One of our integrators has a food customer who still packs stand-up pouches into cases by hand, and wants an enclosed delta robot cell to do it. They will fit it into that customer's line, and we expect to sell about 24 a year. It should load up to 30 pouches a minute. A pouch weighs up to 2.5 kg, is up to 300 mm long and lies at any angle, anywhere across a lane 500 mm wide. The robot must carry 3.5 kg at the tool flange, gripper included, over a space 1,300 mm across and 280 mm high, and 450 mm high within the middle 780 mm. Keep the ISO 9409-1 31.5 mm flange, because they change grippers.

Pouches arrive 850 mm above the floor and cases at 550 mm, both from the same end. Full cases leave at the other end. Cases are 290 to 350 mm wide and 300 to 500 mm long. A floor sweeper passes under the incoming pouches beside the cell, so no legs there. We have 3.6 m along the line, 2.3 m across it with doors shut, and 3.2 m of height. The forklift takes 1.4 t, and the floor can be 10 mm out of level.

It's a dry hall, so IP20 is enough, but nothing that packs or cases run on may be painted. Supply is three-phase 400 V, 5 kW at most, with air at 6 bar. Guarding goes to ISO 10218-2; the integrator builds tunnels where the lines enter and leave. Try to keep the build cost under 60,000 euros, and assume no money for tooling.

The designer's answer:

**What 30 pouches a minute asks of the robot**

Each pouch gets 2 s. With the belt's middle 575 mm from the cases' middle, a crossing at 20 m/s² takes 2√(0.575/20) = 0.34 s. Two crossings, a short dip to the belt and a 0.3 to 0.4 m dip into the case add up to about 1.5 s, which leaves 0.5 s for suction and release.

The moving mass is 3.5 kg plus about 3 kg for the platform and its share of the rods and shaft. If one arm held it all, it would need 6.5 × 30 × 0.44 = 86 N m. Near the rim the geometry raises that somewhat.

**Arm length, set by the rim of the working space**

The arm pivots lie on a 270 mm radius and the platform's balls on 100 mm. With 440 mm arms, 950 mm rods and a swing from -32 to 96.5 degrees, the platform can work from 717 to 993 mm below the pivots anywhere within 650 mm of the centre, a band of 276 mm. Arms of 400 mm with the same swing and rods give only 209 mm.

The long arms have a price. Raised elbows stand 233 mm above the pivots, higher than the roof, so three low covers sit over roof openings.

Each arm has a 3.8 N m brushless motor with a brake and a 38.5:1 planetary reducer, giving 135 N m rated and 230 N m peak. The reducer's output bearings carry the arm directly. Rods leaning sideways load them with about 200 N a pair × 0.68 × 0.44 m = 60 N m of tilt, to be confirmed against the reducer's rating.

Arms and rods are bought carbon tube bonded to 6061 ends. A 20 x 18 mm rod buckles at π²EI/L² = 2,950 N, taking E as 100 GPa; the worst single rod, when the load's sway strains one of a pair more than the other, carries an estimated 330 N. The joints are 20 mm stainless balls in acetal cups. Each cup runs 1.5 mm past the ball's equator, so a load along the rod cannot push it off.

**Turning the pouch without carrying a motor**

A motor and reducer on the platform would weigh 2.7 kg, over one and a half times as much as the shaft that replaces them. They stay on the base instead, and a telescopic shaft with two universal joints reaches down to the spindle. It needs about 760 to 1,270 mm between joints and has 732 to 1,304 mm. At the rim it leans 41 degrees, against the joints' 45.

Half a turn in 0.34 s needs 2.5 × 0.3²/12 × 109 rad/s² = 2 N m, which becomes about 3 N m in the leaning shaft. The drive gives 12 N m rated.

Four 42 N suction cups hold 168 N. Lifting asks for 2.5 × 30 = 75 N; a crossing at 20 m/s², with friction of 0.5, asks for 2.5 × (10 + 20/0.5) = 125 N. That is a factor of 1.3 where a limp pouch wants 2, so the heaviest must cross at 11 m/s², needing 2.5 × (10 + 11/0.5) = 80 N. Turning on the way loads the outer cups further; how fast the heaviest may turn must be worked out before release. A 205 mm stem puts the cups past the case flaps: at the bottom of the inner space they reach about 505 mm above the floor, below the 550 mm case line.

**A welded frame that also holds the robot still**

At 24 a year with no tooling money, the frame is sawn S235 tube, welded and powder coated, with 2 mm laser-cut skins. Stainless would cost more and gains nothing in a dry hall. Bolted aluminium profile would need machined joints and separate panels to reach the same stiffness.

The posts are 140 x 140 x 4. A 100 x 80 x 4 cross beam and two 80 x 80 x 4 long beams under the roof carry three M16 mounts on a 680 mm circle. The robot's sideways shake, 6.5 × 20 = 130 N about 1 m below the mounts, becomes 130 × 1/0.51 = 255 N up and down at them; at mid-span that bends the cross beam about 0.09 mm. The mounting pads are faced after welding, because welding pulls them out of plane.

M30 levelling feet carry the cell. Slots in the floor anchors give 15 mm up or down. The body stands 240 mm off the floor, high enough for a person to get in under it. Four 3 mm steel skirts, screwed from outside to lugs under the sills, leave 10 mm, or 20 mm where the floor lies low.

**Where the electrics go**

A cabinet on the front, as deep as the 288 mm we need, would make the cell 2.05 + 0.29 = 2.34 m across, over the limit. So the bay sits inside the body, left of the front door, and its own door carries the controls. The price is room: the bay's back is only 33 mm outside the working circle, so the controller must keep the gripper away from it until the front wall and the bay move outward.

**Pouches in, without a leg on the floor**

The pouch belt reaches about 1 m outside the body. Its 8 x 60 mm sides, 2 mm bed and ties are welded into one 304 channel standing on the cell's side sills. The hood's 32 kg at 0.39 m and some 42 kg of channel, belt, roller and pouches at 0.6 m give about 370 N m at the stand. The two sides alone have 9,600 mm³, so the stress is 39 MPa.

A camera in a dark acrylic hood finds each pouch, and an encoder on the drive shaft tracks it to the robot. At 0.23 m/s, 30 a minute are about 450 mm apart, enough for a 300 mm pouch.

**Cases from 290 to 350 mm wide**

Two 48 mm belts run in a folded 304 trough. Their inner edges are 246 mm apart, so a centred 290 mm case still rests on 22 mm of each. The guides slide on rods and are set by hand knobs.

Three guided air cylinders stop a case, clamp it and hold back the next one. The clamps run at 1 bar, 49 N on a foam pad, so an empty case does not crease. Forks and a bar fill the belts' nips to about 5 mm or less.

**Cables, air and stopping safely**

Motor and encoder leads run in a roof tray to the robot; sill trays serve the conveyors. The vacuum hose crosses the shoulder and elbow on their axes, so its length hardly changes.

Four emergency stops and three door locks act on a safety relay. It opens two contactors, closes the brakes and vents the cylinders. The ejector takes its air ahead of the dump valve and has a non-return valve, so a stop does not drop the pouch.

**Building and servicing it**

Weld, machine and paint the frame; fit feet, anchors and backplate; hang the assembled robot base; add arms, shaft, platform and rods. Slide both conveyors in from the sides and square them in slots that give 6.5 mm along and 3.5 mm across. Then come doors, controls and cables. The skirts go on last, once the forklift has left. Conveyor belts are spliced in place, so a change needs a splicing tool on site.

**Check against the brief**

- 30 pouches a minute: to be tested; the moves take about 1.5 s of 2 s, or 1.6 s with the slower crossing, and at 20 m/s² the cups' grip on the heaviest pouch has little to spare sideways. Case changes aren't counted: at 0.3 m/s a 500 mm case takes 1.7 s to clear, so how the pouches wait meanwhile must be settled first.
- Pouches at any angle across a 500 mm lane: met; the lane's far edge is 585 mm from the robot's centre, and the tool turns 180 degrees each way.
- 3.5 kg at the flange: to be tested; the load's 86 N m is within the 135 N m rated, but the rim's, arms' and rotors' shares must be added, and the reducers' tilt rating is unconfirmed.
- Working space: missed in part. Over the full 1,300 mm the arms give 276 mm of height, 4 mm short; the 450 mm within 780 mm are there. The arms must swing on to 97 degrees: 437 + √(950² − 766.4²) − 717 = 281 mm. But with the brakes released, an arm that swings low can push the others up past their range, and about 1 degree past it an elbow strikes its cover on the roof. Stops for the arms are to be worked out first. The platform and gripper must also keep off the bay and the conveyors, which take some of the space. The front wall must move outward with the bay; how far, within the 0.25 m left across, and how much more the longer cross beam then bends are to be worked out. Can the buyer spare what the conveyors take?
- Tool flange, line heights, case sizes: met, with four M5 on 31.5 mm, belts at 850 and 550 mm fed from one end, guides that open to 352 mm and close to 290, and 517 mm from stop to second clamp. Full cases leave at the other end.
- No legs under the incoming pouches: met.
- Size: met, 3.25 m along, 2.05 m across, or at most 2.3 m once the front wall moves outward, 2.84 m high with the signal tower.
- Mass: about 1.1 t by estimate; to be weighed.
- Floor 10 mm out: met, 15 mm available.
- Unpainted running surfaces: met, 304 and polyurethane.
- Power: the motors' ratings and the 12.5 A used at 24 V add up to 4.7 kW; the 0.3 kW left won't cover the losses if all run at their ratings at once, so the cycle's real draw must be calculated and the drives limited to suit, then tested.
- Air at 6 bar: not shown; the pressure and flow the ejector needs for the cups' 168 N are to be worked out.
- IP20: to be tested.
- ISO 10218-2: missed as delivered. The two side openings, 1,596 x 700 mm each, are open until the tunnels close them completely. The tunnels must be bolted on before the drives may run, and the cell's instructions say so. Bolted skirts close the 240 mm gap under the body, where a person could get in. The performance level of the stops and locks has yet to be calculated.
- 60,000 euros: not costed; parts and hours must be priced. Painted tube, laser-cut sheet, bought drives and no tooling serve it.

Other weak spots: a hard blow from the side can unseat a rod, the ball joints run dry and will wear (how soon the cups need changing is still to be found), and cases less than about 250 mm wide can drop between the tracks. Still missing is a steel wire from each elbow, which must catch the platform if a rod comes off. How its ends are held, and how it keeps clear of the rods and their springs as the arms swing, are to be worked out.

The model below doesn't yet have these wires, the arms' stops and wider swing, or the front wall and bay moved outward; all of them hold up its release.

design.py (build123d, millimetres) builds the pieces and their assembly, and ends with product, the parts list, where each made piece names the folder of its shop programs. Its other words: bodies: what moves as one, the first standing still; joins: how the copies of a body hold; joints: a tree, each at 0 in the pose drawn; flexible: thin and springy; stops: copies that meet at the end of a range; loops: pins that close a linkage; couples: gears, screws, belts and cables; springs: their two ends; cables: drawn only; order: each copy with the way it comes from, and how far; show: about six seconds of the product at work; along: threaded on before the wire is fixed; in_place: wound, tied or threaded where it sits; yearly: how many are made in a year; spec: the ratings, loads, sizes and flows of such a product; turn: leaves its place by turning; aside: pushed off its place meanwhile; drives: what moves each axis; tools: tool points with their payload; unit: two parts of one bought reducer or screw. Part 1 of 8:

FILE: design.py
"""Enclosed delta robot case packer: welded cell, four-axis delta robot, infeed with vision hood, case conveyor, controls."""

import math
from functools import cache

from build123d import *


STEEL, SHEET_STEEL, STAINLESS, ALLOY, EXTRUDED, ACETAL = "mild steel S235", "steel DC01", "stainless steel 304", "aluminium 6061-T6", "aluminium 6063-T6", "acetal (POM)"
GREY, DARK = "#4c4c4c paint", "#303030 paint"
LEAD_IN = 0.5  # chamfer on bores, spigots and shaft ends
EDGE_BREAK = 0.3  # on the cut edges of the outer sheets and plates, which a hand meets
DIAMOND_HEAD, DIAMOND_LAND, DIAMOND_PLAY = 7, 1, 0.02  # diamond pins: the head's length, its two lands and its play. Each gives 0.05 or more toward its pilot or round dowel
# Metric screws: clearance hole, cap head diameter, socket, hexagon across flats, hexagon head height, nut height
CLEARANCE = {3: 3.4, 4: 4.5, 5: 5.5, 6: 6.6, 8: 9, 10: 11, 12: 13.5, 16: 16.5}
CAP_HEAD = {3: 5.5, 4: 7, 5: 8.5, 6: 10, 8: 13, 10: 16, 12: 18, 16: 24}
SOCKET = {3: 2.5, 4: 3, 5: 4, 6: 5, 8: 6, 10: 8, 12: 10, 16: 14}
HEXAGON = {5: (8, 3.5, 4.7), 6: (10, 4, 5.2), 8: (13, 5.3, 6.8), 10: (16, 6.4, 8.4), 12: (18, 7.5, 10.8)}
PITCH = {3: 0.5, 4: 0.7, 5: 0.8, 6: 1, 8: 1.25, 10: 1.5, 12: 1.75}
BEARINGS = {6001: (12, 17.1, 28, 8), 6002: (15, 20.4, 32, 9), 6003: (17, 22.8, 35, 10)}  # bore, inner ring, outside, width
SEAT_FIT = 0.02  # an outer ring's interference in its seat: N7
CLINCH = {4: (5.4, 7.9, 2), 5: (6.4, 8.7, 2), 6: (8.7, 11, 4)}  # self-clinching nuts: hole, body, height
CLINCH_SHANK = 0.9
WELD_BUSH, BUSH_HOLE = {5: 12, 6: 12, 8: 16}, {5: 12.1, 6: 12.1, 8: 16.1}  # tapped bushes, as long as wide, welded flush into the tubes' walls
CIRCLIPS = {15: (14.3, 19)}  # DIN 471: groove, outside
CIRCLIP_T, CIRCLIP_GROOVE = 1, 1.1
G_EIGHTH, G_PITCH = 9.73, 0.907  # G1/8 port

# Body
SIDE, ROOF, CLEAR, SKIN = 1880, 2200, 240, 2
HALF = SIDE / 2
INNER, CEILING = HALF - SKIN, ROOF - SKIN
POST, WALL = 140, 4
POST_AT, SPAN = INNER - POST / 2, 2 * (INNER - POST)
RAIL_W, SILL_H, HEAD_H = 100, 150, 140
RAIL_AT = INNER - RAIL_W / 2
SILL, HEAD = CLEAR + SILL_H, CEILING - HEAD_H  # the doorways lie between these heights
MULLION_W, MULLION_D, THIN_WALL = 100, 60, 3
FRONT_MULLION_X, FRONT_MULLION_W = 127, 40  # narrow, so that the bay's lock and its rods pass beside it
OPENING_TOP, CROSS_RAIL_H = 1090, 140
VENT, VENT_AT = 6, 60  # vent in each closed tube
# Windows: clear width, clear height
SIDE_WINDOW, FRONT_WINDOW, REAR_WINDOW = (1280, 622), (290, 1336), (440, 1336)
SIDE_WINDOW_Z, WINDOW_R = 1572, 45
BORDER, BORDER_LIP, BORDER_T, PANE_T = 18, 3, 3, 5
PANE_LAP, PANE_STUD_OUT, PANE_STUD_END, PANE_HOLE = 26, 13, 80, 8  # each pane laps the steel from inside, on eight studs under the rubber border
# Doors
DOOR_GAP, DOOR_DEEP = 3, 25
DOOR_EDGE = SPAN / 2 - DOOR_GAP  # the doorways' hinge side
FRONT_JAMB, REAR_JAMB = FRONT_MULLION_X + FRONT_MULLION_W / 2, MULLION_W / 2
HINGE_MID, HINGE_APART = (CLEAR + CEILING) / 2, 1256
HINGE_X, HINGE_REACH, HINGE_PITCH = DOOR_EDGE - DOOR_GAP / 2, 28, 50
HINGE_Z = [HINGE_MID + s * HINGE_APART / 2 for s in (-1, 1)]
HINGE_SCREW_Z = [z + s * HINGE_PITCH / 2 for z in HINGE_Z for s in (-1, 1)]
LATCH_Z, HANDLE_X = 1220, 87
LOCK_Z, LOCK_PITCH, LOCK_D, LOCK_FACE = 1400, 90, 30, 31  # guard locks, their faces this far behind the doors' outsides
# The panel that carries the controls and the swing handle is the electrical bay's door. Its edges are the body's
BAY_DOOR_GAP, BAY_DOOR_OPENS, BAY_HINGE_AT, BAY_HINGE, HINGE_SIDE_BARE = 2, 90, (-950, -929), (14, 50, 8), 35
BAY_HINGE_Z, HINGE_LUG = [450 + 560 * k for k in range(4)], (6.5, 18)
BAY_FOLD, HINGE_FOLD_FROM, FOOT_FOLD_FROM = 18, SILL + 4, -790  # it is folded round the body's corner, top and bottom, clear of the anchor pad and the foot plate
BAY_RIB, BAY_RIB_X, BAY_RIB_Z, BAY_SEAL, BAY_SEAL_AT = (20, 30, 2), (-780, 53), (SILL + 20, LATCH_Z, HEAD - 20), (10, 3), (-925, 128, SILL - 20, HEAD + 20)
DOOR_EARTH = (-700, 1400)
# Three-point lock: a ramped cam behind the mullion, and two rods with tapered tips in keepers on sill and head rail
CAM, CAM_RAMP, CAM_SQUARE, CAM_IN = (38, 20, 4), (9, 3), 8, SKIN + BAY_DOOR_GAP + MULLION_D
LOCK_BAR, LOCK_BAR_Z, LOCK_NUT, LOCK_CASE, LOCK_CASE_SCREWS = (40, 6), (SILL + 24, HEAD - 24), (27, 22, 4), (32, 100, 25), ((-11, 42), (11, -42))
PINION_R, RACK, LOCK_ROD, LOCK_ROD_IN, ROD_TAPER, ROD_TIP_CLEAR, LOCK_ROD_PLAY = 10, (4, 10), 10, 22, (4, 9), 2, 0.3
ROD_GUIDE_L, ROD_GUIDE_SCREWS, ROD_GUIDE_Z = 20, 22, (SILL + 45, HEAD - 45)
KEEPER, KEEPER_SLOT, KEEPER_PAD, KEEPER_SCREWS, KEEPER_SCREW_BACK, KEEPER_SET = (36, 52, 6), 18, (36, 26, 10), 18, 27, 6
LOCK_SEAT, LOCK_THROW = SKIN + LOCK_BAR[1], PINION_R * math.pi / 2
BARREL_L = LOCK_SEAT + LOCK_NUT[2] + 0.5
# A stay from the door's bottom rail to a slot on the sill stops the door at 90 degrees, so that the hinges take no leverage.
STAY_AT, STAY_L, STAY, STAY_PIN, STAY_COLLAR, STAY_SPIGOT, STAY_PLAY = (-650, -893), 500, (25, 5), 10, 20, 8, 0.4
STAY_LUG, STAY_TRACK, STAY_TRACK_END, STAY_SCREW = (30, 30, 10), (28, 10), 15, (8, 6, 13, 3.1, 9)  # DIN 923 M6: shoulder and its length, head and its height, thread
# On the outside of the far side wall, y and z: mains isolator, air service unit with its two grommets, and a stop button. Another stop is on the rear mullion.
ISOLATOR_AT, AIR_UNIT_AT, AIR_GROMMET_Z, SIDE_STOP_AT = (-728, 1450), (-728, 1700), (1585, 1550), (728, 1400)
STATION, STATION_Z, STATION_SCREWS, STOP_PLATE = (72, 90, 56), 1300, 70, (60, 2)
# Control plate, monitor and signal tower
PANEL_AT, PANEL_W, PANEL_H, PANEL_T = (-330, 1650), 730, 340, 4
PANEL_SCREWS = [(i * 348, j * 152) for i in (-1, 0, 1) for j in (-1, 1)]
PANEL_OPENING = (-332, 352, -130, 130)
MONITOR_Z, MONITOR_SCREW_Y, MONITOR_SCREW_PITCH = 1535, -870, 90
MONITOR_CABLE_Z, CABLE_HOLE = MONITOR_Z - 110, 16
TOWER_AT, TOWER_CIRCLE = (-720, -800), 54
# Robot mount: three M16 on a 680 circle
ROBOT_Y, MOUNT_CIRCLE = 95, 680
BEAM_H, CROSS_BEAM_W, LONG_BEAM_W, LONG_BEAM_APART = 80, 100, 80, 220
CROSS_BEAM_X = -MOUNT_CIRCLE / 4
PAD_T, PAD_W, PAD_L = 20, 80, 260
MOUNT_Z = CEILING - BEAM_H - PAD_T
PAD_DOWEL, PAD_DOWEL_AT = 8, 28  # the pads are faced and reamed in the welded frame
ARM_ANGLES = (60, 180, 300)
ELBOW_COVER, ELBOW_COVER_AT, ELBOW_COVER_LAP = (230, 210, 64), 620, 12  # room for the raised elbows
ROOF_BOX_W, ROOF_BOX_H, ROOF_BOX_FROM, ROOF_BOX_FLANGE = 156, 65, -140, 44
ROOF_BOX_SCREW_X = (-40, 370, 780)
ROOF_BOX_SCREWS = [(x, ROBOT_Y + s * LONG_BEAM_APART / 2) for x in ROOF_BOX_SCREW_X for s in (-1, 1)]
ROOF_SLOT = (-110, 110, ROBOT_Y - 65, ROBOT_Y + 65)
MOTOR_COVER, MOTOR_COVER_X = (210, 140, 62), 35  # on the roof box, over the turn motor
# Feet and anchors
FOOT_PLATE, FOOT_STUD, FOOT_PITCH, FOOT_BASE, FOOT_HEIGHT = (145, 310, 25), 30, 2, 120, 300
FOOT_BOLTS, CASTOR_T = [(i * 36, y) for i in (-1, 1) for y in (-117, -192)], 10  # the shipping castors bolt on here; the heads stand off by a castor's plate
ANCHOR_W, ANCHOR_PAD_T, ANCHOR_T, ANCHOR_FOOT, ANCHOR_SPREAD = 132, 20, 12, 165, 35
ANCHOR_Y, ANCHOR_BOLT_Z, ANCHOR_SLOT = INNER - ANCHOR_W / 2, (274, 349), 120
ANCHOR_HOLE, ANCHOR_HOLE_X = 18, (40, 135)  # M16 floor anchors
GUSSET_H, GUSSET_FOOT, GUSSET_TIP = 328, 112, 10
# Skirts close the gap under the body. Their heights: lower edge, shoulder under the foot plates, top
SKIRT_T, SKIRT_Z, SKIRT_CUT, SKIRT_LUG, SKIRT_SCREW_Z = 3, (10, CLEAR - FOOT_PLATE[2] - 3, CLEAR - 8), 30, (40, 40, 20), CLEAR - 24
# Half the length, half the length above the shoulder, the screws, and how far the back lies inside the frame's face; the long ones stay behind the bay door's fold
LONG_SKIRT, SHORT_SKIRT = (950, 790, (-740, -250, 250, 740), 18), (802, 625, (-590, -200, 200, 590), 1)
# Where the conveyors bolt to the side sills. The side openings are left open for them: the line's tunnels or fence must guard these
BELT_Y, BELT_FRAME_W, LEG_W, LEG_D = 430, 650, 60, 40
LEG_Y = [BELT_Y + s * (BELT_FRAME_W - LEG_D) / 2 for s in (-1, 1)]
LEG_BOLT_IN, LEG_BOLT_APART = 42, 50
CASE_Y, CASE_BOLT_APART, CASE_PLATE_BOLT_Y = -145, 120, -540
LEG_BOLTS = [(i * LEG_BOLT_APART / 2, y - s * LEG_BOLT_IN) for y, s in zip(LEG_Y, (-1, 1)) for i in (-1, 1)]
CASE_BOLTS = [(0, CASE_Y - CASE_BOLT_APART / 2), (0, CASE_Y + CASE_BOLT_APART / 2), (0, CASE_PLATE_BOLT_Y)]
BOLT_SLOT, SLOT_WASHER = (21, 15), (28, 9, 3)  # every one of these bolts has 6.5 each way along the conveyor and 3.5 across, under an ISO 7094 washer

PIVOT_Z, PIVOT_R, ARM, ROD, PAIR, PLATFORM_R = 2000, 270, 440, 950, 100, 100
ARM_RANGE, ARM_RATIO, TURN_RANGE, TURN_RATIO, PAYLOAD = [-32, 96.5], 38.5, [-180, 180], 10, 3.5
DROP = math.sqrt(ROD ** 2 - (PIVOT_R + ARM - PLATFORM_R) ** 2)
# Base
BASE_T, BASE_TIP, BASE_NOTCH, BASE_WINDOW, BASE_WINDOW_AT = 20, 405, 300, 110, 170
BRACKET_W, BRACKET_T, BRACKET_R, BRACKET_SCREW, BRACKET_DOWEL = 140, 20, 66, 55, 35  # a round dowel and a diamond pin locate each bracket
BRACKET_H = MOUNT_Z - BASE_T - PIVOT_Z
# The turn drive stands on a pedestal, which lifts the upper universal joint into the base
PEDESTAL_H, PEDESTAL_D, PEDESTAL_BORE, PEDESTAL_TOP, PEDESTAL_PILOT, PEDESTAL_PLAY, PEDESTAL_FLANGE, PEDESTAL_CIRCLE = 60, 126, 112, 14, (120, 3), 0.2, (156, 8), 141
# Servo drives; z runs from the reducer's output face toward the motor. Outputs: ISO 9409-1-50-7-M6 and ISO 9409-1-31.5-4-M5
ARM_DRIVE = dict(output=63, recess=31.5, circle=50, screw=6, screws=[45 * k for k in range(1, 8)], pilot=90, seat=30, flange=118, flange_t=7, bolts=109, bolt=5, body=95, gears=85, adapter=90, face=120,
                 hub=44, square=80, spigot=70, motor_bolts=90, motor_bolt=6, shaft=19, shaft_l=35, stator=130, brake=40, encoder=25, clamp=5, clamp_at=14.5, clamp_l=16)
TURN_DRIVE = dict(output=40, recess=20, circle=31.5, screw=5, screws=[45, 135, 225, 315], pilot=64, seat=22, flange=86, flange_t=4, bolts=79, bolt=4, body=66, gears=44, adapter=62, face=75,
                  hub=32, square=60, spigot=50, motor_bolts=70, motor_bolt=5, shaft=14, shaft_l=30, stator=84, brake=0, encoder=22, clamp=3, clamp_at=10.5, clamp_l=8)
MOTOR_FLANGE_T, RECESS_DEEP, OUTPUT_THREAD, CLAMP_BACK, CLAMP_SEAT, ACCESS_HOLE = 8, 6, 12, 15, 3, 10
# Upper arm
ARM_D, ARM_BORE, BOND, SPIGOT_L, SPIGOT_BORE = 50, 46, 0.2, 40, 38
HUB_R, HUB_NOSE, HUB_POCKET, HUB_WEB, CAP_L, CAP_GROOVE = 36, 48, 62, 11, 10, (58.8, 4, 2.6)
CAP_T, CAP_PRY = 4.5, (64.5, 1.5)  # a blade goes into the groove under the cap's rim
ELBOW_L, ELBOW_NECK, ELBOW_HEAD, SEAT_APART = 95, 24, 36, 30
# Ball joints and rods
BALL, BALL_NECK, BALL_SWING, STUD_COLLAR, STUD_FLATS, STUD_THREAD = 20, 10, [-45, 45], 16, 13, 14
STUD_SEAT = (PAIR - SEAT_APART) / 2
CUP_D, CUP_LAND, CUP_DEEP, SOCKET_HEAD, SOCKET_NECK, SOCKET_L, SOCKET_SPIGOT = 23, 1.5, 9, 32, 13, 72, 24
SOCKET_BORE, CUP_PLAY, CUP_PRESS, CUP_LEAD_IN = 14, 0.1, 0.06, 0.3  # the play is as turned: the cup's bore closes by its press fit
ROD_D, ROD_BORE = 20, 18
SPRING_AT, SPRING_PIN, ROLLER_D, ROLLER_W, ROLLER_GROOVE, SPRING_D, SPRING_WIRE, STIRRUP_L = 60, 4, 10, 6, 7, 14, 2, 22
ROLLER_EDGE, CUP_BORE = (ROLLER_W - SPRING_WIRE) / 2 - 0.1, 12
HOSE_D, HOSE_OFF = 8, 6.5
ARM_CLIPS, ROD_CLIPS = (130, 260), (160, 475, 790)
# Platform and spindle; z from the plane of the balls
PLATFORM_T, PLATFORM_HUB, PLATFORM_TIP, FLANGE_DROP, FLANGE_D, FLANGE_T = 18, 76, 11, 59, 40, 10
HOUSING_D, HOUSING_FLANGE, HOUSING_CIRCLE, HOUSING_TOP, HOUSING_BOTTOM, SPINDLE_D, SPINDLE_BORE = 44, 68, 56, 15, -44, 15, 6
PORT_Z, SEAL_APART, SEAL_GROOVE, SEAL_W = -20, 16, 18.4, 2.6
SPINDLE_STUB_D, SEAL_RAMP = 14, 15  # the spindle's square passes inside the squeezed O-rings, and a ramp of 15 degrees leads them onto the shaft
STUB_RAMP_L = (SPINDLE_D - SPINDLE_STUB_D) / 2 / math.tan(math.radians(SEAL_RAMP))
# Telescopic shaft between two DIN 808 universal joints with square bores: the squares carry the torque, the pins only hold.
JOINT_D, JOINT_HALF, JOINT_SQUARE, JOINT_PIN_AT, CROSS_PIN = 28, 30, 12, 23, 4
STUB_L, STUB_D, STUB_PLAY, COUPLING_T, LOWER_JOINT = 14, 14.8, 0.1, 8, 50  # retaining compound fills the squares' play
COUPLING_L = COUPLING_T + 6
# Two drawn square tubes on acetal pads, each fast to its own joint: 732 to 1304 between the joints, about 1500 N m a radian
# The working space asks 756 to 1267, so the rubber buffers meet only if the arms are let past it with their brakes released
SHAFT_TUBES, SHAFT_WALL, INNER_L, SLIDE_PLAY = (45, 35), 1.5, 650, 0.06
HEAD_FLANGE_T, HEAD_PLUG_L, HEAD_PLAY, BUFFER_T, BUFFER_W = 3, 12, 0.1, 4, 3.2
MOUTH_WALL, MOUTH_L = 1.3, HEAD_PLUG_L + 0.5  # each drawn tube is broached to size where its head goes in
SLIDE_PAD_L, SLIDE_PAD_W, SLIDE_BOSS = 35, SHAFT_TUBES[1] - 4 * SHAFT_WALL, 12
PAD_SHIM_T = 0.5  # the slide's play is set by a shim under each pad, picked from 0.15 to 0.85 for the anodised pair of tubes
SLIDE_PAD_T = (SHAFT_TUBES[0] - SHAFT_TUBES[1] - SLIDE_PLAY) / 2 - SHAFT_WALL - PAD_SHIM_T
OUTER_L, SHAFT_TRAVEL = INNER_L + HEAD_PLUG_L, INNER_L - 2 * (SLIDE_PAD_L + BUFFER_T)
SHAFT_SHUT = 2 * (JOINT_HALF + HEAD_FLANGE_T) + HEAD_PLUG_L + BUFFER_T + INNER_L
# Gripper: long enough to reach a case's floor past its flaps
STEM_L, STEM_D, STEM_FLANGE_T, STEM_FOOT_T, STEM_NOSE, STEM_PLUG, BAR, BAR_CHANNEL_Z = 205, 22, 8, 12, 12, 8, (156, 36, 28), 14
STEM_PILOT, STEM_GROOVE_W, PILOT_SEAL_AT, PLUG_SEAL_AT, STEM_SQUEEZE = 5.5, 2, 3, 4, 1.2  # two 1.5 O-rings in grooves 1.2 deep
STEM_BORE, STEM_BORE_L, FLANGE_DOWEL_L, FLANGE_DOWEL_IN = 13, 146, 12, 5  # the dowels stand in blind holes, so that they cannot drop into a case
CUP_X, CUP_H = (-63, -21, 21, 63), 36

# Infeed
BELT_TOP, BELT_T, BELT_W, ROLLER, ROLLER_WALL, ROLLER_SEAT, ROLLER_L = 850, 2, 560, 60, 4, 54, 590
BED_TOP = BELT_TOP - BELT_T
ROLLER_Z, HEAD_X, TAIL_X = BED_TOP - ROLLER / 2, -1030, 1915
BELT_SIDE_T, BELT_SIDE_PAST, BED_T, BED_SHORT, TIE = 8, 65, 2, (18, 63), 25  # sides, bed and ties are welded into one channel, which carries the overhang
CROWN, ROLLER_TAPER = 1, 110  # rollers and pulleys are this much smaller at their ends, so that the belts track
BED_W = BELT_FRAME_W - 2 * BELT_SIDE_T
TIES_X, TIE_Z = (-950, -740, -100, 500, 1030, 1530, 1805), BED_TOP - BED_T - TIE / 2
AXLE, TAKE_UP, TAKE_UP_BLOCK, JACK_UP, JACK_THREAD, JACK_L = 17, (-30, 15), (75, 57, 20), 16, 24, 80  # the belts are drawn tensioned; the tail's travel is 1.5% of the centres
JOURNAL_SLOT, BEAM_X, BEAM_Z, EYE_BRACKET = 22, -750, BELT_TOP + 16, (40, 60, 5)  # a light beam across the belt finds missed pouches
NIP_BAR, NIP_AT = 12, (-34.6, -20)  # fills the tail roller's nip to 4
AXLE_PLAY, TAKE_UP_PLAY = 0.3, 0.5  # from each welded side to the tail axle, until its screw draws the side in, and to the block that slides along it
AXLE_SHOULDER, AXLE_END = ROLLER_L / 2 - BEARINGS[6003][3], BED_W / 2 - AXLE_PLAY
PLUG_L, SHAFT_D, GEAR_SHAFT, KEY, KEY_DEEP, ENCODER_SHAFT = 24, 20, 14, (5, 25), 3, 10
STAND_FOOT, STAND_BAR, STAND_BAR_Z, STAND_WALL, CLEAT, CLEAT_SCREWS = (90, 100, 8), 40, 520, 2, (35, 5), 36
LEG_H = ROLLER_Z - ROLLER / 2 - SILL - STAND_FOOT[2]
# Conveyor drives
UNIT_BOLTS, UNIT_T, UNIT_L, UNIT_RING, UNIT_GRUB_AT, WALL_HOLE = 90, 12, 33.3, 28.2, 28.8, 36
GEAR_FLANGE, GEAR_FROM, GEAR_TO, GEAR_OFFSET, KEY_AT, ENCODER_L, ENCODER_SCREWS = 38, 74, 130, 30, 102, 32, 66
SHAFT_TIPS, END_THREAD, END_PLATE_T = (GEAR_TO + ENCODER_L, GEAR_TO - 1), 14, 4  # each shaft ends 1 short of the hub that its end screw clamps
# Vision hood and end bridge: they stand on the infeed's bed
PROFILE, HOOD_X, HOOD_TOP, HOOD_LOW, HOOD_MID, BRIDGE_X = 30, 1280, 1818, 985, 1607, -800
HOOD_HALF = (BELT_FRAME_W - PROFILE) / 2
GROOVE_W, GROOVE_DEEP, HOOD_GUSSET, GUSSET_TAB, TAB_PLAY = 4.6, 5, (45, 4), 20, 0.3
BED_POSTS = [(HOOD_X + i * HOOD_HALF, j * HOOD_HALF) for i in (-1, 1) for j in (-1, 1)] + [(BRIDGE_X, j * HOOD_HALF) for j in (-1, 1)]
# Case conveyor, for cases 290 to 350 across and 300 to 500 long; y from its middle
CASE_TOP, CASE_W, CASE_FROM, CASE_TO, CASE_PLATE_T, TROUGH_T, TROUGH_TOP, TROUGH_LIP = 550, 450, -1100, 1267, 5, 2.5, 536, 32
TROUGH_Z = SILL + CASE_PLATE_T
TRACK_IN, TRACK_W, TRACK_FOOT, TRACK_BELT_W, END_T, END_SILL, END_STEM, END_CAP_H = 106, 66, 22, 48, 3, 35, 10, 55
PULLEY_D, PULLEY_W, IDLER_D, IDLER_W, IDLER_X, IDLER_TAKE_UP = 80, 52, 50, 51, 1222, (-20, 15)
# Each idler runs in a fork that fills its nip to 5, covers its sides and is drawn along the track by a screw
FORK, FORK_CHEEKS, FORK_GAP, FORK_SCREW_AT, FORK_JACK_AT, FORK_THREAD, IDLER_SHIM, AXLE_ENDS = (-58, 28, 40), (12, 8), 4, -44, 13, 18, 1, (10, 16)
IDLER_COLLAR = FORK_CHEEKS[0] + IDLER_SHIM
TRACK_FLANGE_TO = IDLER_X + IDLER_TAKE_UP[0] - IDLER_D / 2 - 2
TRACK_TOP = CASE_TOP - BELT_T
PULLEY_Z, IDLER_Z, TRACK_AT = TRACK_TOP - PULLEY_D / 2, TRACK_TOP - IDLER_D / 2, TRACK_IN + TROUGH_T + IDLER_COLLAR + IDLER_W / 2
JACK_BLOCK, JACK_BLOCK_Z = (60, 40, 60), 440
JACK_PLATE, JACK_PLATE_X = (180, 6), (10 - RAIL_AT, RAIL_AT)  # a doubler on the trough's wall carries each block; the far one stands clear of the bearing
GUIDE_T, GUIDE_ROD, GUIDE_ROD_Z, GUIDE_POST, GUIDE_POST_H = 5, 12, 585, 20, 79
GUIDE_POST_Y = (CASE_W - TROUGH_LIP) / 2 - 2
CLAMP_POST_X, RIB_T, RIB_ASIDE = 100, 4, 22  # two more posts on each side of the clamp, and a rib in the trough beside every post
GUIDE_POSTS = [(x, side) for side, last in ((-1, 850), (1, 1020)) for x in (-700, -CLAMP_POST_X, CLAMP_POST_X, last)]
KEY_SLOT = (28, 16)  # in the trough's floor: each post's screw and a straight key go up through one end, and over the sill a ball-ended key leans in through the other
GUARD_TO, GUARD_SCREWS = -900, [(x, s * GUIDE_POST_Y) for x in (-945, -915) for s in (-1, 1)]  # over the case pulleys
TRACK_FROM, GUARD_SLOT_PAST, GUARD_SLOT_PLAY = HEAD_X + PULLEY_D / 2 + 10, 35, 2
# A fork on each track's end fills the pulley's nip to 4 and covers both its sides
FILLER_T, FILLER_DOWN, FILLER_EDGE, FILLER_PAST, FILLER_PLAY = 6, 0.5, 28, 14, 1.5
NEAR_GUIDE, NEAR_GUIDE_Y, FAR_GUIDE, FAR_GUIDE_Y, BACK_PLATE = (-1000, 880, 560, 610), -170, (-1000, 1285, 630, 688), 182, (-250, 488, 832)
# Three guided cylinders 25 x 50: the stop, the clamp, and a second clamp that holds the next case back until the full one has left a gap.
CYLINDER, CYLINDER_L, CYLINDER_OUT, CYLINDER_STROKE, CYLINDER_GUIDES, TOOL_PLATE, TOOL_SCREWS = (84, 40), 90, 14, 50, 48, (80, 36, 10), 24
CYLINDER_FEET, CYLINDER_SIDE_SCREWS = (72, 26), [(s * 36, z) for s in (-1, 1) for z in (18, 38)]
STOP_X, STOP_BASE, STOP_BLADE, STOP_TUBES = -250, (100, 200, 6), (80, 35, 5), (-320, 24)
CLAMP_Z, CLAMP_REAR, CLAMP_PLATE, CLAMP_PAD, PAD_FOAM_T = 640, -291, (100, 440, 4), (200, 50, 3), 8
LONGEST_CASE, HOLD_BACK_CLEAR = 500, 17.5  # the hold-back's pad begins this far behind the longest case at the stop
CLAMP_X = (0, STOP_X + STOP_BLADE[1] / 2 + LONGEST_CASE + HOLD_BACK_CLEAR + CLAMP_PAD[0] / 2)
EYE_X, EYE_OUT = -165, 6
HOOD_RAIL_L, HOOD_PANEL_T, HOOD_PANEL_IN, JOINT_BORE_D, JOINT_WEB = 2 * HOOD_HALF - PROFILE, 4, 4, 10, 7  # the acrylic stands on the floor of its lower groove, with room to grow in the other three
HOOD_HIGH = HOOD_TOP - PROFILE / 2
CAMERA, CAMERA_UP, CAMERA_SCREWS, LIGHT, LIGHT_SCREWS = (44, 44, 110), 45, 24, (480, 30, 22), 440
CORNER_GROOVES, SIDE_GROOVES = (0, 90), (90, 270)  # the faces of the profile that have a groove for a panel
RAIL_DOWEL, RAIL_DOWEL_AT, RAIL_DOWEL_IN, HOOD_LID_IN = 4, 9, 8, 3  # dowels clock the camera's rail

# Doors and windows
DOOR_H, DOOR_Z, DOOR_OPENS = HEAD - SILL - 2 * DOOR_GAP, (HEAD + SILL) / 2, 120
REAR_WINDOW_X, HINGE_LEAF, KNUCKLE = 400, (48, 80, 8), 16
PULL, PULL_BODY, PULL_IN, HANDLE = (80, 100), (66, 86), 66, (50, 197, 15)
LOCK, TARGET, TARGET_PAD_T, TARGET_WEB = (70, 110), (54, 110), 15, 6
BUFFER_LUG, DOOR_BUFFER, DOOR_BUFFER_IN, DOOR_BUFFER_Z = (30, 40, 6), (20, 25), 18, (620, 1830)  # the doors shut against these
# Controls: x and z on the control plate, from its middle; 22 mm devices to IEC 60947-5-1
TOUCH_AT, TOUCH, TOUCH_BODY, TOUCH_SCREEN = (-164, 0), (314, 242, 8), (300, 228, 48), (264, 152)
BUTTON_X, BUTTON_Z, BUTTON_HOLE, STOP_GUARD = [64 + 86 * k for k in range(4)], (60, -62), 22.5, (83, 55)
BUTTONS = [(x, z) for z in BUTTON_Z for x in BUTTON_X]
PANEL_EARTH = (BUTTON_X[-1] - 30, BUTTON_Z[-1])  # a flush stud under the stop's guard
MONITOR, MONITOR_BEZEL, MONITOR_Y, VESA, MONITOR_BRACKET = (460, 350, 38), (30, 20), -962, 100, (140, 6)
TOWER_D, TOWER_POLE, TOWER_BODY, TOWER_LAMPS, TOWER_LAMP_H, TOWER_CAP, TOWER_CAP_WEB = 68, 20, 326, 486, 45, 19, 5

# Electrical bay behind the control plate
BAY_FROM, BAY_TO, BAY_BACK, BAY_FLANGE = -SPAN / 2, 130, -590, 30
BAY_FRONT = MULLION_D - INNER
BAY_WALL_Y, FAN, FAN_SCREWS, FAN_Z, OUTLET_AT, VALVE_Z, DUMP_Z, AIR_SCREWS, ISOLATOR_SCREWS = -695, 120, 105, 520, (-60, 1880), 830, 1000, 60, 90
INSIDE_STOP_AT, RELEASE_AT = (30, 1360), (30, 1280)  # on the bay's back, inside the cell: a stop, which also frees the doors, and the brake release
GROMMET_HOLE, GROMMET_Y, GROMMET_X, GROMMET_WAYS, GLAND, GLAND_X = 60, -720, (-640, -480, -120), (32, 8, 9), 20, -30
# The backplate has its long edges folded, and is screwed to five tubes that span the bay between the side walls' flanges
BACKPLATE, BACKPLATE_Y, BACKPLATE_AT, BACKPLATE_FOLD = (720, 2.5), (-500, 770), (-355, 930), 20
BAY_RAIL, BAY_RAIL_Y, BACKPLATE_PITCH = (40, 25, 2), (-470, -31, 213, 480, 750), 320
BAY_RAIL_FROM, BAY_RAIL_TO, BACKPLATE_STAND = BAY_FROM + 2 * SKIN, BAY_TO - 2 * SKIN, SKIN + BAY_RAIL[1]
BACKPLATE_SCREWS = [(i * BACKPLATE_PITCH, y) for y in BAY_RAIL_Y for i in (-1, 0, 1)]
BOARD_AT, BOARD, BOARD_SCREWS, BOARD_STAND = (200, 620), (100, 60, 1.6), [(i * 45, j * 25) for i in (-1, 1) for j in (-1, 1)], 10
BRAKE_OUTPUTS, BUTTON_SOCKET, BOARD_EDGE = (-22, 0, 22), 29, BOARD[1] / 2  # the keyed sockets open at the long edges
# On the backplate, x and y from its origin: width, height, depth, and where the copies stand
SCREWED_UNITS = {"Servo drive": ((70, 180, 180), [(300 - 85 * k, 340) for k in range(4)]), "Braking resistor": ((40, 180, 50), [(-100, 620)]), "Inverter": ((72, 150, 130), [(-115, 340), (-200, 340)]),
                 "Vision computer": ((60, 180, 150), [(-295, 340)]), "Mains filter": ((60, 140, 80), [(-290, -190)])}
RAIL_Y, DUCT_Y, DIN_RAIL, DUCT, FIXING_APART = (50, -190, -400), (170, -70, -305), (35, 7.5, 560), (40, 60, 700), 520
RAIL_X = 60
RAIL_UNITS = {"Power supply": ((60, 125, 120), [(290, 0)]), "Motion controller": ((130, 100, 90), [(180, 0)]), "Input and output unit": ((100, 100, 70), [(60, 0)]), "Safety relay": ((45, 100, 115), [(-25, 0)]),
              "Network switch": ((30, 110, 80), [(-80, 0)]), "Remote access router": ((40, 110, 90), [(-135, 0)]), "Main breaker": ((54, 85, 70), [(290, 1)]),
              "Branch breaker": ((54, 85, 70), [(230, 1), (170, 1)]), "Contactor": ((45, 80, 85), [(60, 1), (10, 1)]), "Electronic fuse": ((45, 90, 90), [(-90, 1)]), "Terminal row": ((200, 55, 45), [(190, 2), (-40, 2)]),
              "Earth block": ((40, 55, 45), [(-180, 2)])}
LOGIC_SOCKET = -1.7  # a servo drive's 24 V socket, in quarters of its height from the middle
ISOLATOR, SHROUD, SHROUD_WALL, SUPPLY_D = (55, 75, 70), (40, 50), 1.5, 12  # the shroud closes the supply terminals under the switch: length, depth
EARTH_Z, WALL_EARTH_Y, BACKPLATE_EARTH, BASE_EARTH, LUG_T = 470, -700, (-280, -420), (-20, -215), 0.8  # earth points, on bare metal
UNIT_EAR, EJECTOR, EJECTOR_AT, EJECTOR_SCREWS = 14, (90, 22, 50), 160, 104  # the ejector hangs under the base, inside the first arm
# Cable trays: width, height, and where each runs from and to
TRAY_T, SILL_TRAY_Z, ROOF_TRAY_Z, CASE_TRAY_Z = 1.5, 290, MOUNT_Z, 402
ROOF_TRAY, SIDE_TRAY, REAR_TRAY, CASE_TRAY, BELT_TRAY = (150, 50, -660, -310), (60, 50, -690, 796), (60, 50, -776, 100), (36, 22, -780, 420), (40, 22, -780, 840)


X, Y, Z = Vector(1, 0, 0), Vector(0, 1, 0), Vector(0, 0, 1)
LOW, HIGH = (Align.CENTER, Align.CENTER, Align.MIN), (Align.CENTER, Align.CENTER, Align.MAX)
SIDES = (-1, 1)


def facing(point, z, x=None):
    """A place at point whose z axis looks along z."""
    return Location(Plane(point, x_dir=x, z_dir=z))


def behind(screws, grip):
    """Where the nuts of these screws sit."""
    return [screw * facing((0, 0, -grip), -Z) for screw in screws]


def ring_of(circle, count, start=0):
    return [(circle / 2 * math.cos(a), circle / 2 * math.sin(a)) for a in (math.radians(start + 360 * k / count) for k in range(count))]


def square_of(across, high=None):
    return [(i * across / 2, j * (high or across) / 2) for i in SIDES for j in SIDES]


def level(points, z):
    return [(x, y, z) for x, y in points]


def holes(d, depth, points, out=Z, lead_in=0):
    """Holes in the part being built, from points on a face that looks along out."""
    with Locations(*[facing(p, out) for p in points]):
        Cylinder(d / 2, depth, align=HIGH, mode=Mode.SUBTRACT)
        if lead_in:
            Cone(d / 2, d / 2 + lead_in, lead_in, align=HIGH, mode=Mode.SUBTRACT)


def drum(d, z0, z1, mode=Mode.ADD):
    """A cylinder on the z axis of the part being built."""
    with Locations((0, 0, z0)):
        Cylinder(d / 2, z1 - z0, align=LOW, mode=mode)


def block(x0, x1, y0, y1, z0, z1, mode=Mode.ADD):
    """A box in the part being built, from its faces."""
    with Locations(((x0 + x1) / 2, (y0 + y1) / 2, (z0 + z1) / 2)):
        Box(abs(x1 - x0), abs(y1 - y0), abs(z1 - z0), mode=mode)


def window(x0, x1, y0, y1, r=0, mode=Mode.SUBTRACT):
    """A rectangle in the sketch being drawn, from its edges."""
    with Locations(((x0 + x1) / 2, (y0 + y1) / 2)):
        RectangleRounded(abs(x1 - x0), abs(y1 - y0), r, mode=mode) if r else Rectangle(abs(x1 - x0), abs(y1 - y0), mode=mode)


def piercings(d, points):
    """Round holes in the sketch being drawn."""
    with Locations(*points):
        Circle(d / 2, mode=Mode.SUBTRACT)


def bolt_slots(points):
    """The slots for the conveyors' bolts, in the sketch being drawn."""
    with Locations(*points):
        SlotOverall(*BOLT_SLOT, mode=Mode.SUBTRACT)


def half_section(*corners):
    """The sketch to revolve about z, through corners (diameter, z) or (diameter, z, chamfer)."""
    spots, outline = [Vector(c[0] / 2, 0, c[1]) for c in corners], []
    for k, (corner, spot) in enumerate(zip(corners, spots)):
        beside = (spots[k - 1], spots[(k + 1) % len(spots)])
        outline += [spot + (other - spot).normalized() * corner[2] for other in beside] if len(corner) > 2 else [spot]
    return Face(Wire.make_polygon(outline))


def fold_section(plane, t, *corners):
    """The section of sheet t thick, bent square with an inside radius of t; corners lie on its middle line."""
    spots = [Vector(*c) for c in corners]
    runs = [(b - a).normalized() for a, b in zip(spots, spots[1:])]
    outline, radii = [], []
    for side in SIDES:
        shifts = [Z.cross(run) * side * t / 2 for run in runs]
        outline += [spots[0] + shifts[0], *(p + a + b for p, a, b in zip(spots[1:], shifts, shifts[1:])), spots[-1] + shifts[-1]][::side]
        radii += [0, *(t if a.cross(b).Z * side > 0 else 2 * t for a, b in zip(runs, runs[1:])), 0][::side]
    section = Face(Wire.make_polygon(outline))
    for corner, radius in zip(outline, radii):
        if radius:
            section = section.fillet_2d(radius, [section.vertices().sort_by_distance(corner)[0]])
    return plane * section


def edges_broken(blank, t, where=lambda edge: True):
    """Sheet t thick, chamfered on both faces along its outline and cut-outs."""
    with BuildPart() as sheet:
        add(blank)
        normals = {}
        for face in sheet.faces():
            for edge in face.edges():
                normals.setdefault(edge, []).append(face.normal_at(edge.position_at(0.5)))
        square = [edge for edge, pair in normals.items() if abs(pair[0].dot(pair[-1])) < 0.1]
        chamfer([edge for edge in square if not edge.is_closed and abs(edge.length - t) > 0.01 and where(edge)], EDGE_BREAK)
    return sheet.part


@cache
def make_tube(w, h, wall, length):
    """EN 10219 hollow section, along z."""
    with BuildPart() as tube:
        with BuildSketch():
            RectangleRounded(w, h, 2 * wall)
            RectangleRounded(w - 2 * wall, h - 2 * wall, wall, mode=Mode.SUBTRACT)
        extrude(amount=length)
    return tube.part


@cache
def make_sleeve(d, bore, length):
    with BuildPart() as sleeve:
        drum(d, 0, length)
        drum(bore, 0, length, Mode.SUBTRACT)
    return sleeve.part


@cache
def make_pan(w, h, deep, t):
    """Sheet with its outer face on z = 0 and four flanges toward -z."""
    with BuildPart() as pan:
        for plane, across, along in ((Plane.XZ, w, h), (Plane.YZ, h, w)):
            edge = (across - t) / 2
            extrude(fold_section(plane, t, (-edge, -deep), (-edge, -t / 2), (edge, -t / 2), (edge, -deep)), along / 2 - 2 * t, both=True)
    return pan.part


@cache
def make_screw(kind, d, length):
    """Cap, button, countersunk or set screw, or hexagon bolt; the shank points to -z."""
    with BuildPart() as screw:
        revolve(half_section((0, 0), (d, 0), (d, -length, 0.1 * d), (0, -length)), Axis.Z)
        top, key = 0, SOCKET[d] * 0.8
        if kind == "cap":
            top, key = d, SOCKET[d]
            revolve(half_section((0, 0), (CAP_HEAD[d], 0), (CAP_HEAD[d], top, 0.1 * d), (0, top)), Axis.Z)
        elif kind == "button":
            head, top = 1.9 * d if d < 6 else 1.75 * d, 0.55 * d
            revolve(half_section((0, 0), (head, 0), (head, 0.2 * top), (0.8 * head, 0.65 * top), (0.45 * head, top), (0, top)), Axis.Z)
            key = 0.6 * d
        elif kind == "countersunk":
            revolve(half_section((0, 0), (2.24 * d, 0), (d, -0.62 * d), (0, -0.62 * d)), Axis.Z)
        elif kind == "set":
            key = d / 2
        with BuildSketch(Plane.XY.offset(top)):
            RegularPolygon((HEXAGON[d][0] if kind == "hexagon" else key) / 2, 6, major_radius=False)
        extrude(amount=HEXAGON[d][1]) if kind == "hexagon" else extrude(amount=-0.4 * d, mode=Mode.SUBTRACT)
    return screw.part


@cache
def make_nut(d, thin=False):
    with BuildPart() as nut:
        with BuildSketch():
            RegularPolygon(HEXAGON[d][0] / 2, 6, major_radius=False)
            Circle(d / 2, mode=Mode.SUBTRACT)
        extrude(amount=d / 2 if thin else HEXAGON[d][2])
    return nut.part


@cache
def make_clinch_nut(d):
    hole, body, high = CLINCH[d]
    with BuildPart() as nut:
        revolve(half_section((d, -CLINCH_SHANK), (hole, -CLINCH_SHANK), (hole, 0), (body, 0), (body, high), (d, high)), Axis.Z)
    return nut.part


@cache
def make_grommet(hole, wall):
    """The wall lies on z = 0; the tapered lip is pushed through it."""
    bore = hole - min(8, hole / 4)
    with BuildPart() as grommet:
        revolve(half_section((bore, -2), (hole, -2), (hole + 2, -0.5), (hole + 2, 0), (hole, 0), (hole, wall), (hole + 8, wall), (hole + 8, wall + 3, 1), (bore, wall + 3)), Axis.Z)
    return grommet.part


@cache
def make_entry_plate():
    """A closed grommet with a tight membrane for each cable."""
    circle, count, way_d = GROMMET_WAYS
    with BuildPart() as plate:
        add(make_grommet(GROMMET_HOLE, SKIN))
        drum(GROMMET_HOLE - 4, 0, SKIN)
        holes(way_d, SKIN, level(ring_of(circle, count), SKIN))
    return plate.part


@cache
def make_flush_stud(length):
    with BuildPart() as flush:
        revolve(half_section((0, 0), (5, 0), (5, length, 0.6), (0, length)), Axis.Z)
    return flush.part


@cache
def make_flange_nut():
    with BuildPart() as nut:
        add(make_nut(5))
        add(make_sleeve(11.8, 5, 1))
    return nut.part


@cache
def make_tray(w, high, start, end):
    """An open channel along x; one wall's outside lies on y = 0."""
    t = TRAY_T
    with BuildPart() as tray:
        extrude(fold_section(Plane.YZ.offset(start), t, (t / 2, high), (t / 2, t / 2), (w - t / 2, t / 2), (w - t / 2, high)), end - start, dir=X)
    return tray.part


def make_roof_tray():
    return make_tray(*ROOF_TRAY)


def make_side_tray():
    return make_tray(*SIDE_TRAY)


def make_rear_tray():
    return make_tray(*REAR_TRAY)


def make_case_tray():
    return make_tray(*CASE_TRAY)


def make_belt_tray():
    return make_tray(*BELT_TRAY)


@cache
def make_dowel(d, length):
    with BuildPart() as dowel:
        revolve(half_section((0, 0), (d, 0, 0.1 * d), (d, length, 0.1 * d), (0, length)), Axis.Z)
    return dowel.part


@cache
def make_diamond_pin(d, length):
    """A round shank, and from z = 0 a head that bears only on two lands, at +y and -y."""
    head = d - DIAMOND_PLAY
    with BuildPart() as pin:
        revolve(half_section((0, 0), (head, 0, 0.1 * d), (head, DIAMOND_HEAD), (d, DIAMOND_HEAD), (d, length, 0.1 * d), (0, length)), Axis.Z)
        with BuildSketch():
            for s in SIDES:
                Polygon(*[(s * x, y) for x, y in ((DIAMOND_LAND / 2, head / 2), (0.4 * d, 0), (DIAMOND_LAND / 2, -head / 2), (d, -head / 2), (d, head / 2))][::s], align=None)
        extrude(amount=DIAMOND_HEAD, mode=Mode.SUBTRACT)
    return pin.part


@cache
def make_bearing_ring(size, inner):
    bore, between, outside, width = BEARINGS[size]
    return make_sleeve(between, bore, width) if inner else make_sleeve(outside, between + 0.1, width)


@cache
def make_circlip(shaft):
    groove, outside = CIRCLIPS[shaft]
    with BuildPart() as clip:
        add(make_sleeve(outside, groove, CIRCLIP_T))
        block(0, outside, -1, 1, 0, CIRCLIP_T, Mode.SUBTRACT)
    return clip.part


@cache
def make_o_ring(bore, cord):
    with BuildPart() as ring:
        Torus((bore + cord) / 2, cord / 2)
    return ring.part

# ---- Frame and skins ----


@cache
def make_bay_post():
    return make_tube(POST, POST, WALL, CEILING - CLEAR)


@cache
def make_rear_post():
    with BuildPart() as post:
        add(make_bay_post())
        holes(BUSH_HOLE[6], WALL, [(HINGE_X + HINGE_REACH - POST_AT, -POST / 2, z - CLEAR) for z in HINGE_SCREW_Z], -Y)
    return post.part


@cache
def make_front_post():
    with BuildPart() as post:
        add(make_rear_post())
        holes(BUSH_HOLE[8], WALL, [(POST / 2, MONITOR_SCREW_Y + POST_AT, MONITOR_Z + s * MONITOR_SCREW_PITCH / 2 - CLEAR) for s in SIDES], X)
        holes(CABLE_HOLE, POST, [(POST / 2, MONITOR_SCREW_Y + POST_AT, MONITOR_CABLE_Z - CLEAR)], X)  # monitor cable
    return post.part


@cache
def make_vented_tube(w, h, wall, length):
    with BuildPart() as tube:
        add(make_tube(w, h, wall, length))
        holes(VENT, wall, [(0, -h / 2, VENT_AT)], -Y)
    return tube.part


def make_sill():
    return make_vented_tube(RAIL_W, SILL_H, WALL, SPAN)


@cache
def make_side_sill():
    with BuildPart() as sill:
        add(make_sill())
        holes(BUSH_HOLE[8], WALL, [(x, SILL_H / 2, SPAN / 2 + y) for x, y in LEG_BOLTS + CASE_BOLTS], Y)
    return sill.part


def make_head_rail():
    return make_vented_tube(RAIL_W, HEAD_H, WALL, SPAN)


def make_cross_rail():
    return make_vented_tube(MULLION_D, CROSS_RAIL_H, THIN_WALL, SPAN)


@cache
def make_rear_mullion():
    with BuildPart() as mullion:
        add(make_vented_tube(MULLION_W, MULLION_D, THIN_WALL, HEAD - SILL))
        for s in SIDES:
            holes(BUSH_HOLE[5], THIN_WALL, [(s * MULLION_W / 2, MULLION_D / 2 + SKIN - LOCK_FACE - LOCK_D / 2, LOCK_Z - SILL + k * LOCK_PITCH / 2) for k in SIDES], s * X)
        holes(BUSH_HOLE[5], THIN_WALL, [(0, MULLION_D / 2, STATION_Z - SILL + k * STATION_SCREWS / 2) for k in SIDES], Y)
        holes(CABLE_HOLE, MULLION_D, [(0, MULLION_D / 2, STATION_Z - SILL)], Y)
    return mullion.part


@cache
def make_front_mullion():
    with BuildPart() as mullion:
        add(make_tube(FRONT_MULLION_W, MULLION_D, THIN_WALL, HEAD - SILL))
        holes(VENT, THIN_WALL, [(FRONT_MULLION_W / 2, 0, VENT_AT)], X)
        holes(BUSH_HOLE[5], THIN_WALL, [(-FRONT_MULLION_W / 2, MULLION_D / 2 + SKIN - LOCK_FACE - LOCK_D / 2, LOCK_Z - SILL + k * LOCK_PITCH / 2) for k in SIDES], -X)
    return mullion.part


def make_cross_beam():
    return make_vented_tube(CROSS_BEAM_W, BEAM_H, WALL, 2 * (INNER - RAIL_W))


@cache
def make_long_beam():
    start = CROSS_BEAM_X + CROSS_BEAM_W / 2
    with BuildPart() as beam:
        add(make_vented_tube(LONG_BEAM_W, BEAM_H, WALL, INNER - RAIL_W - start))
        holes(BUSH_HOLE[5], WALL, [(0, BEAM_H / 2, x - start) for x in ROOF_BOX_SCREW_X], Y)
    return beam.part


def make_weld_bush(d):
    return make_sleeve(WELD_BUSH[d], d, WELD_BUSH[d])

def make_weld_bush_m5():
    return make_weld_bush(5)


def make_weld_bush_m6():
    return make_weld_bush(6)


def make_weld_bush_m8():
    return make_weld_bush(8)


@cache
def make_pad(length):
    with BuildPart() as pad:
        Box(PAD_W, length, PAD_T, align=LOW)
        holes(16, PAD_T, [(0, 0, PAD_T)])
    return pad.part


@cache
def make_robot_pad():
    with BuildPart() as pad:
        add(make_pad(PAD_W))
        holes(PAD_DOWEL, PAD_T, [(0, PAD_DOWEL_AT, 0)], -Z, LEAD_IN)
    return pad.part


def make_bridge_pad():
    return make_pad(PAD_L)


@cache
def make_foot_plate_blank():
    w, length, t = FOOT_PLATE
    with BuildPart() as plate:
        with BuildSketch():
            window(-w / 2, w / 2, HALF - POST_AT - length, HALF - POST_AT, 3, Mode.ADD)
        extrude(amount=t)
        holes(FOOT_STUD, t, [(0, 0, t)])
        holes(12, t, level(FOOT_BOLTS, t))
    return plate.part


@cache
def make_foot_plate():
    return edges_broken(make_foot_plate_blank(), FOOT_PLATE[2])


@cache
def make_levelling_foot():
    with BuildPart() as foot:
        revolve(half_section((0, 0), (FOOT_BASE - 6, 0), (FOOT_BASE, 4), (FOOT_BASE, 12), (FOOT_BASE - 20, 22), (50, 30), (FOOT_STUD, 30), (FOOT_STUD, FOOT_HEIGHT, 2), (0, FOOT_HEIGHT)), Axis.Z)
        with BuildSketch(Plane.XY.offset(30)):
            RegularPolygon(23, 6, major_radius=False)
        extrude(amount=24)
    return foot.part


@cache
def make_anchor_pad():
    with BuildPart() as pad:
        with BuildSketch():
            window(-ANCHOR_W / 2, ANCHOR_W / 2, CLEAR, SILL, 2, Mode.ADD)
        extrude(amount=ANCHOR_PAD_T)
        holes(12, ANCHOR_PAD_T, [(s * ANCHOR_SPREAD, z, ANCHOR_PAD_T) for s in SIDES for z in ANCHOR_BOLT_Z])
    return pad.part


@cache
def make_anchor_upright_blank():
    with BuildPart() as upright:
        with BuildSketch():
            window(-ANCHOR_W / 2, ANCHOR_W / 2, ANCHOR_T, SILL, mode=Mode.ADD)
            with Locations(*[(s * ANCHOR_SPREAD, sum(ANCHOR_BOLT_Z) / 2) for s in SIDES]):
                SlotOverall(ANCHOR_SLOT, CLEARANCE[12], rotation=90, mode=Mode.SUBTRACT)
        extrude(amount=ANCHOR_T)
    return upright.part


@cache
def make_anchor_upright():
    return edges_broken(make_anchor_upright_blank(), ANCHOR_T)


@cache
def make_anchor_foot():
    with BuildPart() as foot:
        with BuildSketch() as outline:
            window(0, ANCHOR_FOOT, -ANCHOR_W / 2, ANCHOR_W / 2, mode=Mode.ADD)
            fillet(outline.vertices().group_by(Axis.X)[-1], 8)
            piercings(ANCHOR_HOLE, [(x, s * ANCHOR_SPREAD) for x in ANCHOR_HOLE_X for s in SIDES])
        extrude(amount=ANCHOR_T)
    return foot.part


@cache
def make_anchor_gusset_blank():
    with BuildPart() as gusset:
        with BuildSketch():
            Polygon((GUSSET_TIP, 0), (GUSSET_FOOT, 0), (GUSSET_FOOT, GUSSET_TIP), (GUSSET_TIP, GUSSET_H), (0, GUSSET_H), (0, GUSSET_TIP), align=None)
        extrude(amount=ANCHOR_T)
    return gusset.part


@cache
def make_anchor_gusset():
    return edges_broken(make_anchor_gusset_blank(), ANCHOR_T)


@cache
def make_skirt_lug():
    """y as in the cell's height; z = 0 on the face that takes the skirt."""
    w, high, t = SKIRT_LUG
    with BuildPart() as lug:
        block(-w / 2, w / 2, CLEAR - high, CLEAR, -t, 0)
        holes(6, t, [(0, SKIRT_SCREW_Z, 0)])
    return lug.part


def skirt_sheet(kind, cuts=()):
    """y as in the cell's height; cuts in the lower edge are given by their middle and width."""
    (half, upper, screws, _), (low, shoulder, top) = kind, SKIRT_Z
    with BuildPart() as sheet:
        with BuildSketch():
            window(-half, half, low, shoulder, mode=Mode.ADD)
            window(-upper, upper, low, top, mode=Mode.ADD)
            for x, wide in cuts:
                window(x - wide / 2, x + wide / 2, 0, SKIRT_CUT)
            piercings(CLEARANCE[6], [(x, SKIRT_SCREW_Z) for x in screws])
        extrude(amount=SKIRT_T)
    return sheet.part


@cache
def make_long_skirt_blank():
    """Cut out over the feet's bases and for the supply cable."""
    return skirt_sheet(LONG_SKIRT, ((-POST_AT, 80), (GLAND_X, 20), (POST_AT, 80)))


@cache
def make_long_skirt():
    return edges_broken(make_long_skirt_blank(), SKIRT_T)


@cache
def make_short_skirt_blank():
    return skirt_sheet(SHORT_SKIRT)


@cache
def make_short_skirt():
    return edges_broken(make_short_skirt_blank(), SKIRT_T)


def glazing_outline(clear, grow):
    """A window's clear outline, grown all round."""
    with BuildSketch(mode=Mode.PRIVATE) as outline:
        RectangleRounded(clear[0] + 2 * grow, clear[1] + 2 * grow, WINDOW_R + grow)
    return outline.sketch


def pane_studs(clear):
    """Four along each of a window's long sides."""
    spots = [(s * (min(clear) / 2 + PANE_STUD_OUT), k * (max(clear) - 2 * PANE_STUD_END) / 6) for s in SIDES for k in (-3, -1, 1, 3)]
    return [p if clear[1] > clear[0] else p[::-1] for p in spots]


def glazed_opening(clear):
    """A window's opening and its studs' holes, in the sketch being drawn."""
    add(glazing_outline(clear, BORDER_LIP), mode=Mode.SUBTRACT)
    piercings(5, pane_studs(clear))


@cache
def make_front_skin_blank():
    with BuildPart() as skin:
        with BuildSketch():
            window(FRONT_JAMB, HALF, CLEAR, ROOF, mode=Mode.ADD)
            window(FRONT_JAMB, DOOR_EDGE, SILL, HEAD)
            piercings(CLEARANCE[6], [(HINGE_X + HINGE_REACH, z) for z in HINGE_SCREW_Z])
        extrude(amount=SKIN)
    return skin.part


@cache
def make_front_skin():
    return edges_broken(make_front_skin_blank(), SKIN)


@cache
def make_rear_skin_blank():
    with BuildPart() as skin:
        with BuildSketch():
            window(-HALF, HALF, CLEAR, ROOF, mode=Mode.ADD)
            for s in SIDES:
                window(s * REAR_JAMB, s * DOOR_EDGE, SILL, HEAD)
                piercings(CLEARANCE[6], [(s * (HINGE_X + HINGE_REACH), z) for z in HINGE_SCREW_Z])
            piercings(CLEARANCE[5], [(0, STATION_Z + s * STATION_SCREWS / 2) for s in SIDES])
            piercings(CABLE_HOLE, [(0, STATION_Z)])
        extrude(amount=SKIN)
    return skin.part


@cache
def make_rear_skin():
    return edges_broken(make_rear_skin_blank(), SKIN)


@cache
def make_side_skin():
    """Its lower corners are cut away, so that the anchor pads are welded to the posts themselves."""
    with BuildPart() as skin:
        with BuildSketch():
            window(-INNER, INNER, CLEAR, ROOF, mode=Mode.ADD)
            window(-SPAN / 2, SPAN / 2, SILL, OPENING_TOP)
            for s in SIDES:
                window(s * (INNER - ANCHOR_W - 1), s * INNER, CLEAR, SILL + 1)
            with Locations((0, SIDE_WINDOW_Z)):
                glazed_opening(SIDE_WINDOW)
        extrude(amount=SKIN)
    return skin.part
